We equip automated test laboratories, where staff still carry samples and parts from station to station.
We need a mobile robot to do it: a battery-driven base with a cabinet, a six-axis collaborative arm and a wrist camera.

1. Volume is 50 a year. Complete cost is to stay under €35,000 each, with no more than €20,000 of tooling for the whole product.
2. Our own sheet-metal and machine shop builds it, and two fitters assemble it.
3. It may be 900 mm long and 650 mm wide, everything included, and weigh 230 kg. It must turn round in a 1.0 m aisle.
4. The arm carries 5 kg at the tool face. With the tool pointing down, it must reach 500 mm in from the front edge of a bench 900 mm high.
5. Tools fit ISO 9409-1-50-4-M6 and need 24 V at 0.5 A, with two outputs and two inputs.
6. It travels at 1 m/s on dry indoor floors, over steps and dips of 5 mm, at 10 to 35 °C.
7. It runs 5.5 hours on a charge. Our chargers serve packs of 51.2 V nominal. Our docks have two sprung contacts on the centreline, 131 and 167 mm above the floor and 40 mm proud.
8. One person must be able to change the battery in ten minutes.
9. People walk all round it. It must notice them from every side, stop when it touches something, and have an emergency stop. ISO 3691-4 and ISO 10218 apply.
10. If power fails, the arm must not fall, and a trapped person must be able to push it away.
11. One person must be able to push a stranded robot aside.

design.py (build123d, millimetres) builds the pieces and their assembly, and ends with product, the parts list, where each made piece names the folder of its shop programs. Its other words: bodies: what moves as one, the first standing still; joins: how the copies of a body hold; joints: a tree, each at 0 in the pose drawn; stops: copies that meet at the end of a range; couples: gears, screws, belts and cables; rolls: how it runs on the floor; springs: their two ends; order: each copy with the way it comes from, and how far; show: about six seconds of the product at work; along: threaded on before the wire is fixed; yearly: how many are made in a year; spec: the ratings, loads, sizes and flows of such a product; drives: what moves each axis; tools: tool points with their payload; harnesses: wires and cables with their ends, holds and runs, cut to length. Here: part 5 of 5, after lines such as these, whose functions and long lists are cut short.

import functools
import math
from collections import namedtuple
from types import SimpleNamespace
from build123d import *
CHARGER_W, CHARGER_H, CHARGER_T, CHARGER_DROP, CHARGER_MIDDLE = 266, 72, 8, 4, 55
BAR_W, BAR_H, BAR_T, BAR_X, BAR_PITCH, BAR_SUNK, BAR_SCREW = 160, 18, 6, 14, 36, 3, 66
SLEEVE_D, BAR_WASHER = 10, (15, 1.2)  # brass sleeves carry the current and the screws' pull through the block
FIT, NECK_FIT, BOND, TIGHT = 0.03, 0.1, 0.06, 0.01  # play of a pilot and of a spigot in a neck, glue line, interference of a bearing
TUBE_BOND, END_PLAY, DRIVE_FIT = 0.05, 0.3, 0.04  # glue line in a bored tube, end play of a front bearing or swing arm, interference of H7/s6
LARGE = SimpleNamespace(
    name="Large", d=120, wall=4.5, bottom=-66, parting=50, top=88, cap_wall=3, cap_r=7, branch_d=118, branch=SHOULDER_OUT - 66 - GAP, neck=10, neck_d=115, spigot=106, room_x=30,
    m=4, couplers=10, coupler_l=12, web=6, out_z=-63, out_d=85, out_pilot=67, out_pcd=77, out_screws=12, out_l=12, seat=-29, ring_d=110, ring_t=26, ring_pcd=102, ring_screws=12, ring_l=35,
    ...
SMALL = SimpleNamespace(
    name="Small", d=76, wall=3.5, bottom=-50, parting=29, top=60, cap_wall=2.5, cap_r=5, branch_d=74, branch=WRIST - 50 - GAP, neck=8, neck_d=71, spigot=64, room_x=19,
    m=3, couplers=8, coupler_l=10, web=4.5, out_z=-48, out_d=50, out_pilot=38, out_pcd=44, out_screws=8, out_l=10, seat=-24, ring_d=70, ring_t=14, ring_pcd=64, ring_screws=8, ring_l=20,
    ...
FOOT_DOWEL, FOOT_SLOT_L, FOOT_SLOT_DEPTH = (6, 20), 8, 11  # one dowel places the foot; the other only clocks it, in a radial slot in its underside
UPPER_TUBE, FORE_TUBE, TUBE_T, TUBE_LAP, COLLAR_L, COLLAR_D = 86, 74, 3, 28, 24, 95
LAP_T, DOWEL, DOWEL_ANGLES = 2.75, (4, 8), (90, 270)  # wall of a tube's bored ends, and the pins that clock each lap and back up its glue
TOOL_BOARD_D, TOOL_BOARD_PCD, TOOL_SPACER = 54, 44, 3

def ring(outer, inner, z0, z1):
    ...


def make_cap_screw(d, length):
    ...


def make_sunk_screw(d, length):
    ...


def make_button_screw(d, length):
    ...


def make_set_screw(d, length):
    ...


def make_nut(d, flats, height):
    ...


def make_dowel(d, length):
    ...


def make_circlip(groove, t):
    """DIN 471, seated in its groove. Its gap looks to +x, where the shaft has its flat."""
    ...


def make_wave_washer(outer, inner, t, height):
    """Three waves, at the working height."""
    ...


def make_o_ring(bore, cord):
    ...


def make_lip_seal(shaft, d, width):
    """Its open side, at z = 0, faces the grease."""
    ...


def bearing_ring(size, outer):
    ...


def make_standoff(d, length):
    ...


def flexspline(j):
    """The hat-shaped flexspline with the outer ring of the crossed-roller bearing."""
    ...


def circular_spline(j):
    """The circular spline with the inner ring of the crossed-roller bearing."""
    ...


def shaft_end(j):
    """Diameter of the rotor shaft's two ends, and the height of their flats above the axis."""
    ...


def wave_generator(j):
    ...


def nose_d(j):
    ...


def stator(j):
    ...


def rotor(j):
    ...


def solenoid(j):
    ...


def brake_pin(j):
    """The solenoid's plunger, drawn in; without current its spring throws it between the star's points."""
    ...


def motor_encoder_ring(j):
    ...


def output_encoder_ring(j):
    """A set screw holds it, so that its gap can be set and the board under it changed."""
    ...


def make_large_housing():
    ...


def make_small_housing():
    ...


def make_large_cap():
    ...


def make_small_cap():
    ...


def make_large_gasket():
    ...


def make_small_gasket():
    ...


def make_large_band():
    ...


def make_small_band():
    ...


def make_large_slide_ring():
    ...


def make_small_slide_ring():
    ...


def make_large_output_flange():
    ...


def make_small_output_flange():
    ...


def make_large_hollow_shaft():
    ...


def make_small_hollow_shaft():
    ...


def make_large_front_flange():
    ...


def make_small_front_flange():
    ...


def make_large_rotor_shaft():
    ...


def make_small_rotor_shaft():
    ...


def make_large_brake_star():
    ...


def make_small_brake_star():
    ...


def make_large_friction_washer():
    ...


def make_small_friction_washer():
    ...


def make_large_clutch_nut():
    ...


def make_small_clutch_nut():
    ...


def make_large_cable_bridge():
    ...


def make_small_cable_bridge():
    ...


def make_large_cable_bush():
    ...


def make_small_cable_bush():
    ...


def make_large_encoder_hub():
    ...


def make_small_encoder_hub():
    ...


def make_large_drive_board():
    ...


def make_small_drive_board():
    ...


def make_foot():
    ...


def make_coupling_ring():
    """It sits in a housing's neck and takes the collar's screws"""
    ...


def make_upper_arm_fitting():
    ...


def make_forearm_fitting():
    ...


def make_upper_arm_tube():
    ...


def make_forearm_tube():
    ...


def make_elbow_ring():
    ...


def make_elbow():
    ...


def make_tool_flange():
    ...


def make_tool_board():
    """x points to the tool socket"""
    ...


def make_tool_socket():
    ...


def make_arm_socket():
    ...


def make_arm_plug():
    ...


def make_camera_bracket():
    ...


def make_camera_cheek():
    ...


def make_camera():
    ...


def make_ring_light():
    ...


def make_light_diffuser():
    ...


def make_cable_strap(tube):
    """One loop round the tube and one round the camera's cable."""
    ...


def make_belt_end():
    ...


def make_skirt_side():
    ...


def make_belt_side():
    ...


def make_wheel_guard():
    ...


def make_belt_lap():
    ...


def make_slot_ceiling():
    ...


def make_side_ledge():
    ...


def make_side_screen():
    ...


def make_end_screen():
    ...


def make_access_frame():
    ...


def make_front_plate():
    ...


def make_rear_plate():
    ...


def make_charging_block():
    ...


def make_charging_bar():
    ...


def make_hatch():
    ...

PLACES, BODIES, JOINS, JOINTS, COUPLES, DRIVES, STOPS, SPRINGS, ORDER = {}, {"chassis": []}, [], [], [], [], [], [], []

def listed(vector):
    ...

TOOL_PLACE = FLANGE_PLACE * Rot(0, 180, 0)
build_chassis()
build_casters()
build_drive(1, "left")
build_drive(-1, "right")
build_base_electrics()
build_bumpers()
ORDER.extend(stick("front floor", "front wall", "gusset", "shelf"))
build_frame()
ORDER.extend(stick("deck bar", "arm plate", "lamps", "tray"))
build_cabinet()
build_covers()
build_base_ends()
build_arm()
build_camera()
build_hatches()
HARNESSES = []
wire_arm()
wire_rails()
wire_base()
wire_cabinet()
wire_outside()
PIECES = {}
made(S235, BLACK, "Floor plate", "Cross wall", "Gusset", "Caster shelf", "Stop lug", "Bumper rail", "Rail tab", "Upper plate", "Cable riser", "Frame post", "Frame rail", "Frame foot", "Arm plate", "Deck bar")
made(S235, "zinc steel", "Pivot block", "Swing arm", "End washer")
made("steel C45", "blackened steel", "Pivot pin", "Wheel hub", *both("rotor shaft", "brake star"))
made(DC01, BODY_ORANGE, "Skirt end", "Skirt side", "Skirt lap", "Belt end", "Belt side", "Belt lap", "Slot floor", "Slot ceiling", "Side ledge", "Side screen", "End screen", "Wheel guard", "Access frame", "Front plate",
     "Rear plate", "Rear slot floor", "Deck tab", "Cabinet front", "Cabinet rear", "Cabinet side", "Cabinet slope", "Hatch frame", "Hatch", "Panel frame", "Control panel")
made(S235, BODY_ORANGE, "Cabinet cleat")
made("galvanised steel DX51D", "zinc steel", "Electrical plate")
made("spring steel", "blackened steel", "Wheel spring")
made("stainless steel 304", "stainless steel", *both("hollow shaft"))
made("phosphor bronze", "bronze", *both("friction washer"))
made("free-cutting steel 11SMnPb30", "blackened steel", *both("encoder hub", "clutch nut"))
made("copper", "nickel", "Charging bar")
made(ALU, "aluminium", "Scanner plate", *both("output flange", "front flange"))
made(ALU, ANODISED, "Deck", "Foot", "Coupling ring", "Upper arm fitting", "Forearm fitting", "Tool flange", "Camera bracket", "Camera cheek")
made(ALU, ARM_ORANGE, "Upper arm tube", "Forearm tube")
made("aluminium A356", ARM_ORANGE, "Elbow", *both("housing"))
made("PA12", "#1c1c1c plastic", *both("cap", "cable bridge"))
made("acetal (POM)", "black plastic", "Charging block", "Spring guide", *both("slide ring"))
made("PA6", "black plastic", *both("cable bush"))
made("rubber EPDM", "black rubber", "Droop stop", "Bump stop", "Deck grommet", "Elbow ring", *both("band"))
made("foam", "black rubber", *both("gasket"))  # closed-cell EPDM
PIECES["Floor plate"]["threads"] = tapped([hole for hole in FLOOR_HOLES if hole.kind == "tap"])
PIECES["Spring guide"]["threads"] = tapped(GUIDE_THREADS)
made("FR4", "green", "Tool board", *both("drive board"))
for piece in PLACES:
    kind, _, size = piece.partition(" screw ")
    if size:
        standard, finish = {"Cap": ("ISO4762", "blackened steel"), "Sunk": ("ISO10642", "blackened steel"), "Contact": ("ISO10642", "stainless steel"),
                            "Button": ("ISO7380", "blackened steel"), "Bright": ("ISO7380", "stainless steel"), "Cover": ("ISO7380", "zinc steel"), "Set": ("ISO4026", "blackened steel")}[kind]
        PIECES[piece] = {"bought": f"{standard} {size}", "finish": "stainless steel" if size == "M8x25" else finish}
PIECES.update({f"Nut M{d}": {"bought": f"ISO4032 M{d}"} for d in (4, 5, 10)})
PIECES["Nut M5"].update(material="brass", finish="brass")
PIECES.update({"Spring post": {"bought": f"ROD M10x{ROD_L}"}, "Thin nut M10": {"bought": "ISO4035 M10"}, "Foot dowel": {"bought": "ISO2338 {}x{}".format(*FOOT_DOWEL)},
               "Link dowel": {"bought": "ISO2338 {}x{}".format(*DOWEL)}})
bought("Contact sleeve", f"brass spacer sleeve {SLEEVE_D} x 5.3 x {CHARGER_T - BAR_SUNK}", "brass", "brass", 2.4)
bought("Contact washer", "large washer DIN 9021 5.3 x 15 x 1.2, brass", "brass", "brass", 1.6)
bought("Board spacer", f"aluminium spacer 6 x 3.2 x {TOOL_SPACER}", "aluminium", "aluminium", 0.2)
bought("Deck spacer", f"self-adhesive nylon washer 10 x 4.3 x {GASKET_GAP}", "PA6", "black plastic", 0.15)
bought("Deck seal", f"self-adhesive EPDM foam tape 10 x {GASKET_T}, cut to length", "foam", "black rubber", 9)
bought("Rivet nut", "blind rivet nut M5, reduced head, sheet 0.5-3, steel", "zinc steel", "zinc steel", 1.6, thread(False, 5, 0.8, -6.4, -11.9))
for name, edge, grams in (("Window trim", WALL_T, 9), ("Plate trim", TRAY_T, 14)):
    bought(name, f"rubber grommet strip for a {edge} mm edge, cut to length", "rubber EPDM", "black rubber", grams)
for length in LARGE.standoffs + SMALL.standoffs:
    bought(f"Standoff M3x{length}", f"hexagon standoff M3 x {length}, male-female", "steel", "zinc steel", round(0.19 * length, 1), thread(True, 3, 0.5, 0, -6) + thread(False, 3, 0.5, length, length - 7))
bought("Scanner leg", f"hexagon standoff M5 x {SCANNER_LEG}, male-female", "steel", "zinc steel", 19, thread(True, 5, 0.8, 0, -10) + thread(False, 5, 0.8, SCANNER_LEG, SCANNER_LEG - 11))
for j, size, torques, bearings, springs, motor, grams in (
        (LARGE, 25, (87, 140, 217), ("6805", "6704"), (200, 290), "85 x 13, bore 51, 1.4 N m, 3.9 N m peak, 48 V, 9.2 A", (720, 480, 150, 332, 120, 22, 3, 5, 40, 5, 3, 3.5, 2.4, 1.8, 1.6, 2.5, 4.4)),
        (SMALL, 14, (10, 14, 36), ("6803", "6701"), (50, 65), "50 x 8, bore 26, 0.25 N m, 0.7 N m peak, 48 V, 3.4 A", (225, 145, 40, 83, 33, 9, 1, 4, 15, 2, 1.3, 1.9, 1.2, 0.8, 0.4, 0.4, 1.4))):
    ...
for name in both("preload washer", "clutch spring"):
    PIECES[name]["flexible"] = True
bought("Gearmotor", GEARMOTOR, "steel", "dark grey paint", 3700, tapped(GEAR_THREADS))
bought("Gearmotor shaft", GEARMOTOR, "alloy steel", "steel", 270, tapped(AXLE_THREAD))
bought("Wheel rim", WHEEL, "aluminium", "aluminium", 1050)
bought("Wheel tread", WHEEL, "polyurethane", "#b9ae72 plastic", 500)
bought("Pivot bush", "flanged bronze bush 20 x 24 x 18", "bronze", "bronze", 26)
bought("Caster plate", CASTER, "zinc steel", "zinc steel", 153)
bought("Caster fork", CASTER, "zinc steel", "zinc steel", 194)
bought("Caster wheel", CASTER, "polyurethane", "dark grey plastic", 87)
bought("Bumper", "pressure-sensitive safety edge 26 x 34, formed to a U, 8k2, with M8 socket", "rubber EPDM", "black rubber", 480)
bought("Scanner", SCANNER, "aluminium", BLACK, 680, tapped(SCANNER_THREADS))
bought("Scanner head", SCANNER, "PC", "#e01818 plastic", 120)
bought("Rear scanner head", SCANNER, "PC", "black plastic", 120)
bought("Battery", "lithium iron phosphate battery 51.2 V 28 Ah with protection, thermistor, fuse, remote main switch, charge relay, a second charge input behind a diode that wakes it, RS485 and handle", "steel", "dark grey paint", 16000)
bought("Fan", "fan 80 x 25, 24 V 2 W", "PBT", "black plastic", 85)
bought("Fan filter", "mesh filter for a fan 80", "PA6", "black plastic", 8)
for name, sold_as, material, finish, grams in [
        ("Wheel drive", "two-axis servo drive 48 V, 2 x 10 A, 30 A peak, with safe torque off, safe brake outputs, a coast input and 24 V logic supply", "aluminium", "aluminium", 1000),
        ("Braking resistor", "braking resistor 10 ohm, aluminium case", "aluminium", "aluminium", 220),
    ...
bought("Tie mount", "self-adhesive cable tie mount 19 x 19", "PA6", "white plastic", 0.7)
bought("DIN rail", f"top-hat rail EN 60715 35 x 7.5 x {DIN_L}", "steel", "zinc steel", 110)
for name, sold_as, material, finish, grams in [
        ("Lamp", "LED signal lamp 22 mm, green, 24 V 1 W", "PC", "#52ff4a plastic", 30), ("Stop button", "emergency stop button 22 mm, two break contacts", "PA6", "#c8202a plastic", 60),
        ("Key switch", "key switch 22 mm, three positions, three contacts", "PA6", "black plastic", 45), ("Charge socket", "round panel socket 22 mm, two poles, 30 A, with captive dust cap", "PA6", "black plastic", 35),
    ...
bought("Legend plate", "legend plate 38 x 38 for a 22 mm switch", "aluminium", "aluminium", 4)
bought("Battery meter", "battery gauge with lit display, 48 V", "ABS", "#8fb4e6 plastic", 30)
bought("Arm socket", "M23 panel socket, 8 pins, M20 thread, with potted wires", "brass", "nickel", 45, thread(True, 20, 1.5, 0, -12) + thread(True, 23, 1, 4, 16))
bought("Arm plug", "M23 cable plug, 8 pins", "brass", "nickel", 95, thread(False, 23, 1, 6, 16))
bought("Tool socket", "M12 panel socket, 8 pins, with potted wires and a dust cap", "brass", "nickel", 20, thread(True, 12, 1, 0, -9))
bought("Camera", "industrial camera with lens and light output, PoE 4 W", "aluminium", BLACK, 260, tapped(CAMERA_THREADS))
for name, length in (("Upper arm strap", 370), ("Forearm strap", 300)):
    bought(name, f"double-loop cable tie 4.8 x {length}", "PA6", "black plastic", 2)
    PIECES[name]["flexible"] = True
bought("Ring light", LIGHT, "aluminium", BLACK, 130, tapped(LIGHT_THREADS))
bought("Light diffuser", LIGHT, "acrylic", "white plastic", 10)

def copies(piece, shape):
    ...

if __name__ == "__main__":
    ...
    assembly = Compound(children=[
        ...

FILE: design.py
        *copies("Access frame", make_access_frame()),  # Access frame
        *copies("End screen", make_end_screen()),  # End screen
        *copies("Belt end", make_belt_end()),  # Belt end
        *copies("Slot ceiling", make_slot_ceiling()),  # Slot ceiling
        *copies("Belt lap", make_belt_lap()),  # Belt lap
        *copies("Rear plate", make_rear_plate()),  # Rear plate
        *copies("Charging block", make_charging_block()),  # Charging block
        *copies("Sunk screw M4x16", make_sunk_screw(4, 16)),  # Sunk screw M4x16
        *copies("Bright screw M4x16", make_button_screw(4, 16)),  # Bright screw M4x16
        *copies("Charging bar", make_charging_bar()),  # Charging bar
        *copies("Contact screw M5x25", make_sunk_screw(5, 25)),  # Contact screw M5x25
        *copies("Contact sleeve", ring(SLEEVE_D, 5.3, 0, CHARGER_T - BAR_SUNK)),  # Contact sleeve
        *copies("Contact washer", ring(BAR_WASHER[0], 5.3, 0, BAR_WASHER[1])),  # Contact washer
        *copies("Nut M5", make_nut(5, 8, 4.7)),  # Nut M5
        *copies("Front plate", make_front_plate()),  # Front plate
        *copies("Cover screw M4x6", make_button_screw(4, 6)),  # Cover screw M4x6
        *copies("Skirt side", make_skirt_side()),  # Skirt side
        *copies("Side ledge", make_side_ledge()),  # Side ledge
        *copies("Wheel guard", make_wheel_guard()),  # Wheel guard
        *copies("Side screen", make_side_screen()),  # Side screen
        *copies("Cover screw M4x10", make_button_screw(4, 10)),  # Cover screw M4x10
        *copies("Belt side", make_belt_side()),  # Belt side
        *copies("Large housing", make_large_housing()),  # Large housing
        *copies("Large stator", stator(LARGE)),  # Large stator
        *copies("Large front flange", make_large_front_flange()),  # Large front flange
        *copies("Large shaft seal", make_lip_seal(LARGE.bearing[0] + TIGHT, *LARGE.seal)),  # Large shaft seal
        *copies("Large flexspline", flexspline(LARGE)),  # Large flexspline
        *copies("Large solenoid", solenoid(LARGE)),  # Large solenoid
        *copies("Large drive board", make_large_drive_board()),  # Large drive board
        *copies("Large gasket", make_large_gasket()),  # Large gasket
        *copies("Large cap", make_large_cap()),  # Large cap
        *copies("Large rotor shaft", make_large_rotor_shaft()),  # Large rotor shaft
        *copies("Large rotor", rotor(LARGE)),  # Large rotor
        *copies("Large wave generator", wave_generator(LARGE)),  # Large wave generator
        *copies("Large brake star", make_large_brake_star()),  # Large brake star
        *copies("Large motor encoder ring", motor_encoder_ring(LARGE)),  # Large motor encoder ring
        *copies("Large brake pin", brake_pin(LARGE)),  # Large brake pin
        *copies("Large circular spline", circular_spline(LARGE)),  # Large circular spline
        *copies("Large output flange", make_large_output_flange()),  # Large output flange
        *copies("Large hollow shaft", make_large_hollow_shaft()),  # Large hollow shaft
        *copies("Large output encoder ring", output_encoder_ring(LARGE)),  # Large output encoder ring
        *copies("Large slide ring", make_large_slide_ring()),  # Large slide ring
        *copies("Large bearing outer ring", bearing_ring(LARGE.bearing, outer=True)),  # Large bearing outer ring
        *copies("Large bearing inner ring", bearing_ring(LARGE.bearing, outer=False)),  # Large bearing inner ring
        *copies("Large steady outer ring", bearing_ring(LARGE.steady, outer=True)),  # Large steady outer ring
        *copies("Large steady inner ring", bearing_ring(LARGE.steady, outer=False)),  # Large steady inner ring
        *copies("Large encoder hub", make_large_encoder_hub()),  # Large encoder hub
        *copies("Large nose seal", make_lip_seal(nose_d(LARGE), *LARGE.nose_seal)),  # Large nose seal
        *copies("Large O-ring", make_o_ring(*LARGE.o_ring)),  # Large O-ring
        *copies("Large preload washer", make_wave_washer(*LARGE.preload, LARGE.preload[2] + END_PLAY)),  # Large preload washer
        *copies("Large shim ring", ring(LARGE.shim[0], shaft_end(LARGE)[0] + BOND, 0, LARGE.shim[1])),  # Large shim ring
        *copies("Large clutch spring", make_wave_washer(*LARGE.clutch)),  # Large clutch spring
        *copies("Large friction washer", make_large_friction_washer()),  # Large friction washer
        *copies("Large circlip", make_circlip(*LARGE.clip)),  # Large circlip
        *copies("Large clutch nut", make_large_clutch_nut()),  # Large clutch nut
        *copies("Large cable bridge", make_large_cable_bridge()),  # Large cable bridge
        *copies("Large cable bush", make_large_cable_bush()),  # Large cable bush
        *copies("Standoff M3x22", make_standoff(3, 22)),  # Standoff M3x22
        *copies("Standoff M3x20", make_standoff(3, 20)),  # Standoff M3x20
        *copies("Standoff M3x15", make_standoff(3, 15)),  # Standoff M3x15
        *copies("Cap screw M2x5", make_cap_screw(2, 5)),  # Cap screw M2x5
        *copies("Cap screw M4x12", make_cap_screw(4, 12)),  # Cap screw M4x12
        *copies("Set screw M3x4", make_set_screw(3, 4)),  # Set screw M3x4
        *copies("Small housing", make_small_housing()),  # Small housing
        *copies("Small stator", stator(SMALL)),  # Small stator
        *copies("Small front flange", make_small_front_flange()),  # Small front flange
        *copies("Small shaft seal", make_lip_seal(SMALL.bearing[0] + TIGHT, *SMALL.seal)),  # Small shaft seal
        *copies("Small flexspline", flexspline(SMALL)),  # Small flexspline
        *copies("Small solenoid", solenoid(SMALL)),  # Small solenoid
        *copies("Small drive board", make_small_drive_board()),  # Small drive board
        *copies("Small gasket", make_small_gasket()),  # Small gasket
        *copies("Small cap", make_small_cap()),  # Small cap
        *copies("Small rotor shaft", make_small_rotor_shaft()),  # Small rotor shaft
        *copies("Small rotor", rotor(SMALL)),  # Small rotor
        *copies("Small wave generator", wave_generator(SMALL)),  # Small wave generator
        *copies("Small brake star", make_small_brake_star()),  # Small brake star
        *copies("Small motor encoder ring", motor_encoder_ring(SMALL)),  # Small motor encoder ring
        *copies("Small brake pin", brake_pin(SMALL)),  # Small brake pin
        *copies("Small circular spline", circular_spline(SMALL)),  # Small circular spline
        *copies("Small output flange", make_small_output_flange()),  # Small output flange
        *copies("Small hollow shaft", make_small_hollow_shaft()),  # Small hollow shaft
        *copies("Small output encoder ring", output_encoder_ring(SMALL)),  # Small output encoder ring
        *copies("Small slide ring", make_small_slide_ring()),  # Small slide ring
        *copies("Small bearing outer ring", bearing_ring(SMALL.bearing, outer=True)),  # Small bearing outer ring
        *copies("Small bearing inner ring", bearing_ring(SMALL.bearing, outer=False)),  # Small bearing inner ring
        *copies("Small steady outer ring", bearing_ring(SMALL.steady, outer=True)),  # Small steady outer ring
        *copies("Small steady inner ring", bearing_ring(SMALL.steady, outer=False)),  # Small steady inner ring

        *copies("Small encoder hub", make_small_encoder_hub()),  # Small encoder hub
        *copies("Small nose seal", make_lip_seal(nose_d(SMALL), *SMALL.nose_seal)),  # Small nose seal
        *copies("Small O-ring", make_o_ring(*SMALL.o_ring)),  # Small O-ring
        *copies("Small preload washer", make_wave_washer(*SMALL.preload, SMALL.preload[2] + END_PLAY)),  # Small preload washer
        *copies("Small shim ring", ring(SMALL.shim[0], shaft_end(SMALL)[0] + BOND, 0, SMALL.shim[1])),  # Small shim ring
        *copies("Small clutch spring", make_wave_washer(*SMALL.clutch)),  # Small clutch spring
        *copies("Small friction washer", make_small_friction_washer()),  # Small friction washer
        *copies("Small circlip", make_circlip(*SMALL.clip)),  # Small circlip
        *copies("Small clutch nut", make_small_clutch_nut()),  # Small clutch nut
        *copies("Small cable bridge", make_small_cable_bridge()),  # Small cable bridge
        *copies("Small cable bush", make_small_cable_bush()),  # Small cable bush
        *copies("Standoff M3x17", make_standoff(3, 17)),  # Standoff M3x17
        *copies("Standoff M3x12", make_standoff(3, 12)),  # Standoff M3x12
        *copies("Cap screw M3x20", make_cap_screw(3, 20)),  # Cap screw M3x20
        *copies("Cap screw M3x10", make_cap_screw(3, 10)),  # Cap screw M3x10
        *copies("Foot dowel", make_dowel(*FOOT_DOWEL)),  # Foot dowel
        *copies("Foot", make_foot()),  # Foot
        *copies("Cap screw M8x40", make_cap_screw(8, 40)),  # Cap screw M8x40
        *copies("Arm socket", make_arm_socket()),  # Arm socket
        *copies("Arm plug", make_arm_plug()),  # Arm plug
        *copies("Sunk screw M4x12", make_sunk_screw(4, 12)),  # Sunk screw M4x12
        *copies("Large band", make_large_band()),  # Large band
        *copies("Sunk screw M3x10", make_sunk_screw(3, 10)),  # Sunk screw M3x10
        *copies("Upper arm fitting", make_upper_arm_fitting()),  # Upper arm fitting
        *copies("Coupling ring", make_coupling_ring()),  # Coupling ring
        *copies("Link dowel", make_dowel(*DOWEL)),  # Link dowel
        *copies("Upper arm tube", make_upper_arm_tube()),  # Upper arm tube
        *copies("Elbow", make_elbow()),  # Elbow
        *copies("Elbow ring", make_elbow_ring()),  # Elbow ring
        *copies("Forearm fitting", make_forearm_fitting()),  # Forearm fitting
        *copies("Forearm tube", make_forearm_tube()),  # Forearm tube
        *copies("Small band", make_small_band()),  # Small band
        *copies("Tool flange", make_tool_flange()),  # Tool flange
        *copies("Tool socket", make_tool_socket()),  # Tool socket
        *copies("Board spacer", ring(6, 3.2, 0, TOOL_SPACER)),  # Board spacer
        *copies("Tool board", make_tool_board()),  # Tool board
        *copies("Camera bracket", make_camera_bracket()),  # Camera bracket
        *copies("Camera cheek", make_camera_cheek()),  # Camera cheek
        *copies("Ring light", make_ring_light()),  # Ring light
        *copies("Light diffuser", make_light_diffuser()),  # Light diffuser
        *copies("Cap screw M3x16", make_cap_screw(3, 16)),  # Cap screw M3x16
        *copies("Bright screw M3x8", make_button_screw(3, 8)),  # Bright screw M3x8
        *copies("Camera", make_camera()),  # Camera
        *copies("Cap screw M4x20", make_cap_screw(4, 20)),  # Cap screw M4x20
        *copies("Forearm strap", make_cable_strap(FORE_TUBE)),  # Forearm strap
        *copies("Upper arm strap", make_cable_strap(UPPER_TUBE)),  # Upper arm strap
        *copies("Hatch", make_hatch()),  # Hatch
        *copies("Button screw M4x6", make_button_screw(4, 6)),  # Button screw M4x6
    ])

product = {
    "name": "Mobile manipulator with a six-axis collaborative arm",
    "yearly": 50,
    "pieces": PIECES,
    "bodies": BODIES,
    "joins": JOINS,
    "joints": JOINTS,
    "stops": STOPS,
    "couples": COUPLES,
    "springs": SPRINGS,
    "drives": DRIVES,
    "tools": [{"on": "Tool flange-1", "at": listed(TOOL_PLACE.position), "payload_kg": 5}],
    "rolls": {"along": [0, -1, 0], "wheels": [["left wheel", "Wheel tread-1"], ["right wheel", "Wheel tread-2"], *[[f"caster {k}", f"Caster wheel-{k}"] for k in (1, 2, 3, 4)]]},
    "harnesses": HARNESSES,
    "order": ORDER,
    "show": [{"move": {"roll": 400}, "seconds": 1.2},
             {"move": {"J2": 60, "J3": -70, "J4": 40}, "seconds": 1.2},
             {"move": {"J1": 90, "J2": 95, "J3": -85, "J4": 70, "J5": 25, "J6": 60}, "seconds": 1.3},
             {"light": True, "seconds": 0.4},
             {"move": {"J1": -90, "J5": -25, "J6": -60}, "seconds": 1.6},
             {"move": {"J1": 0, "J2": 0, "J3": 0, "J4": 0, "J5": 0, "J6": 0}, "seconds": 1.4},
             {"move": {"roll": 0}, "seconds": 1}],
    "spec": {"grams": 200000, "volts": 51.2, "run_hours": 5.5},
}
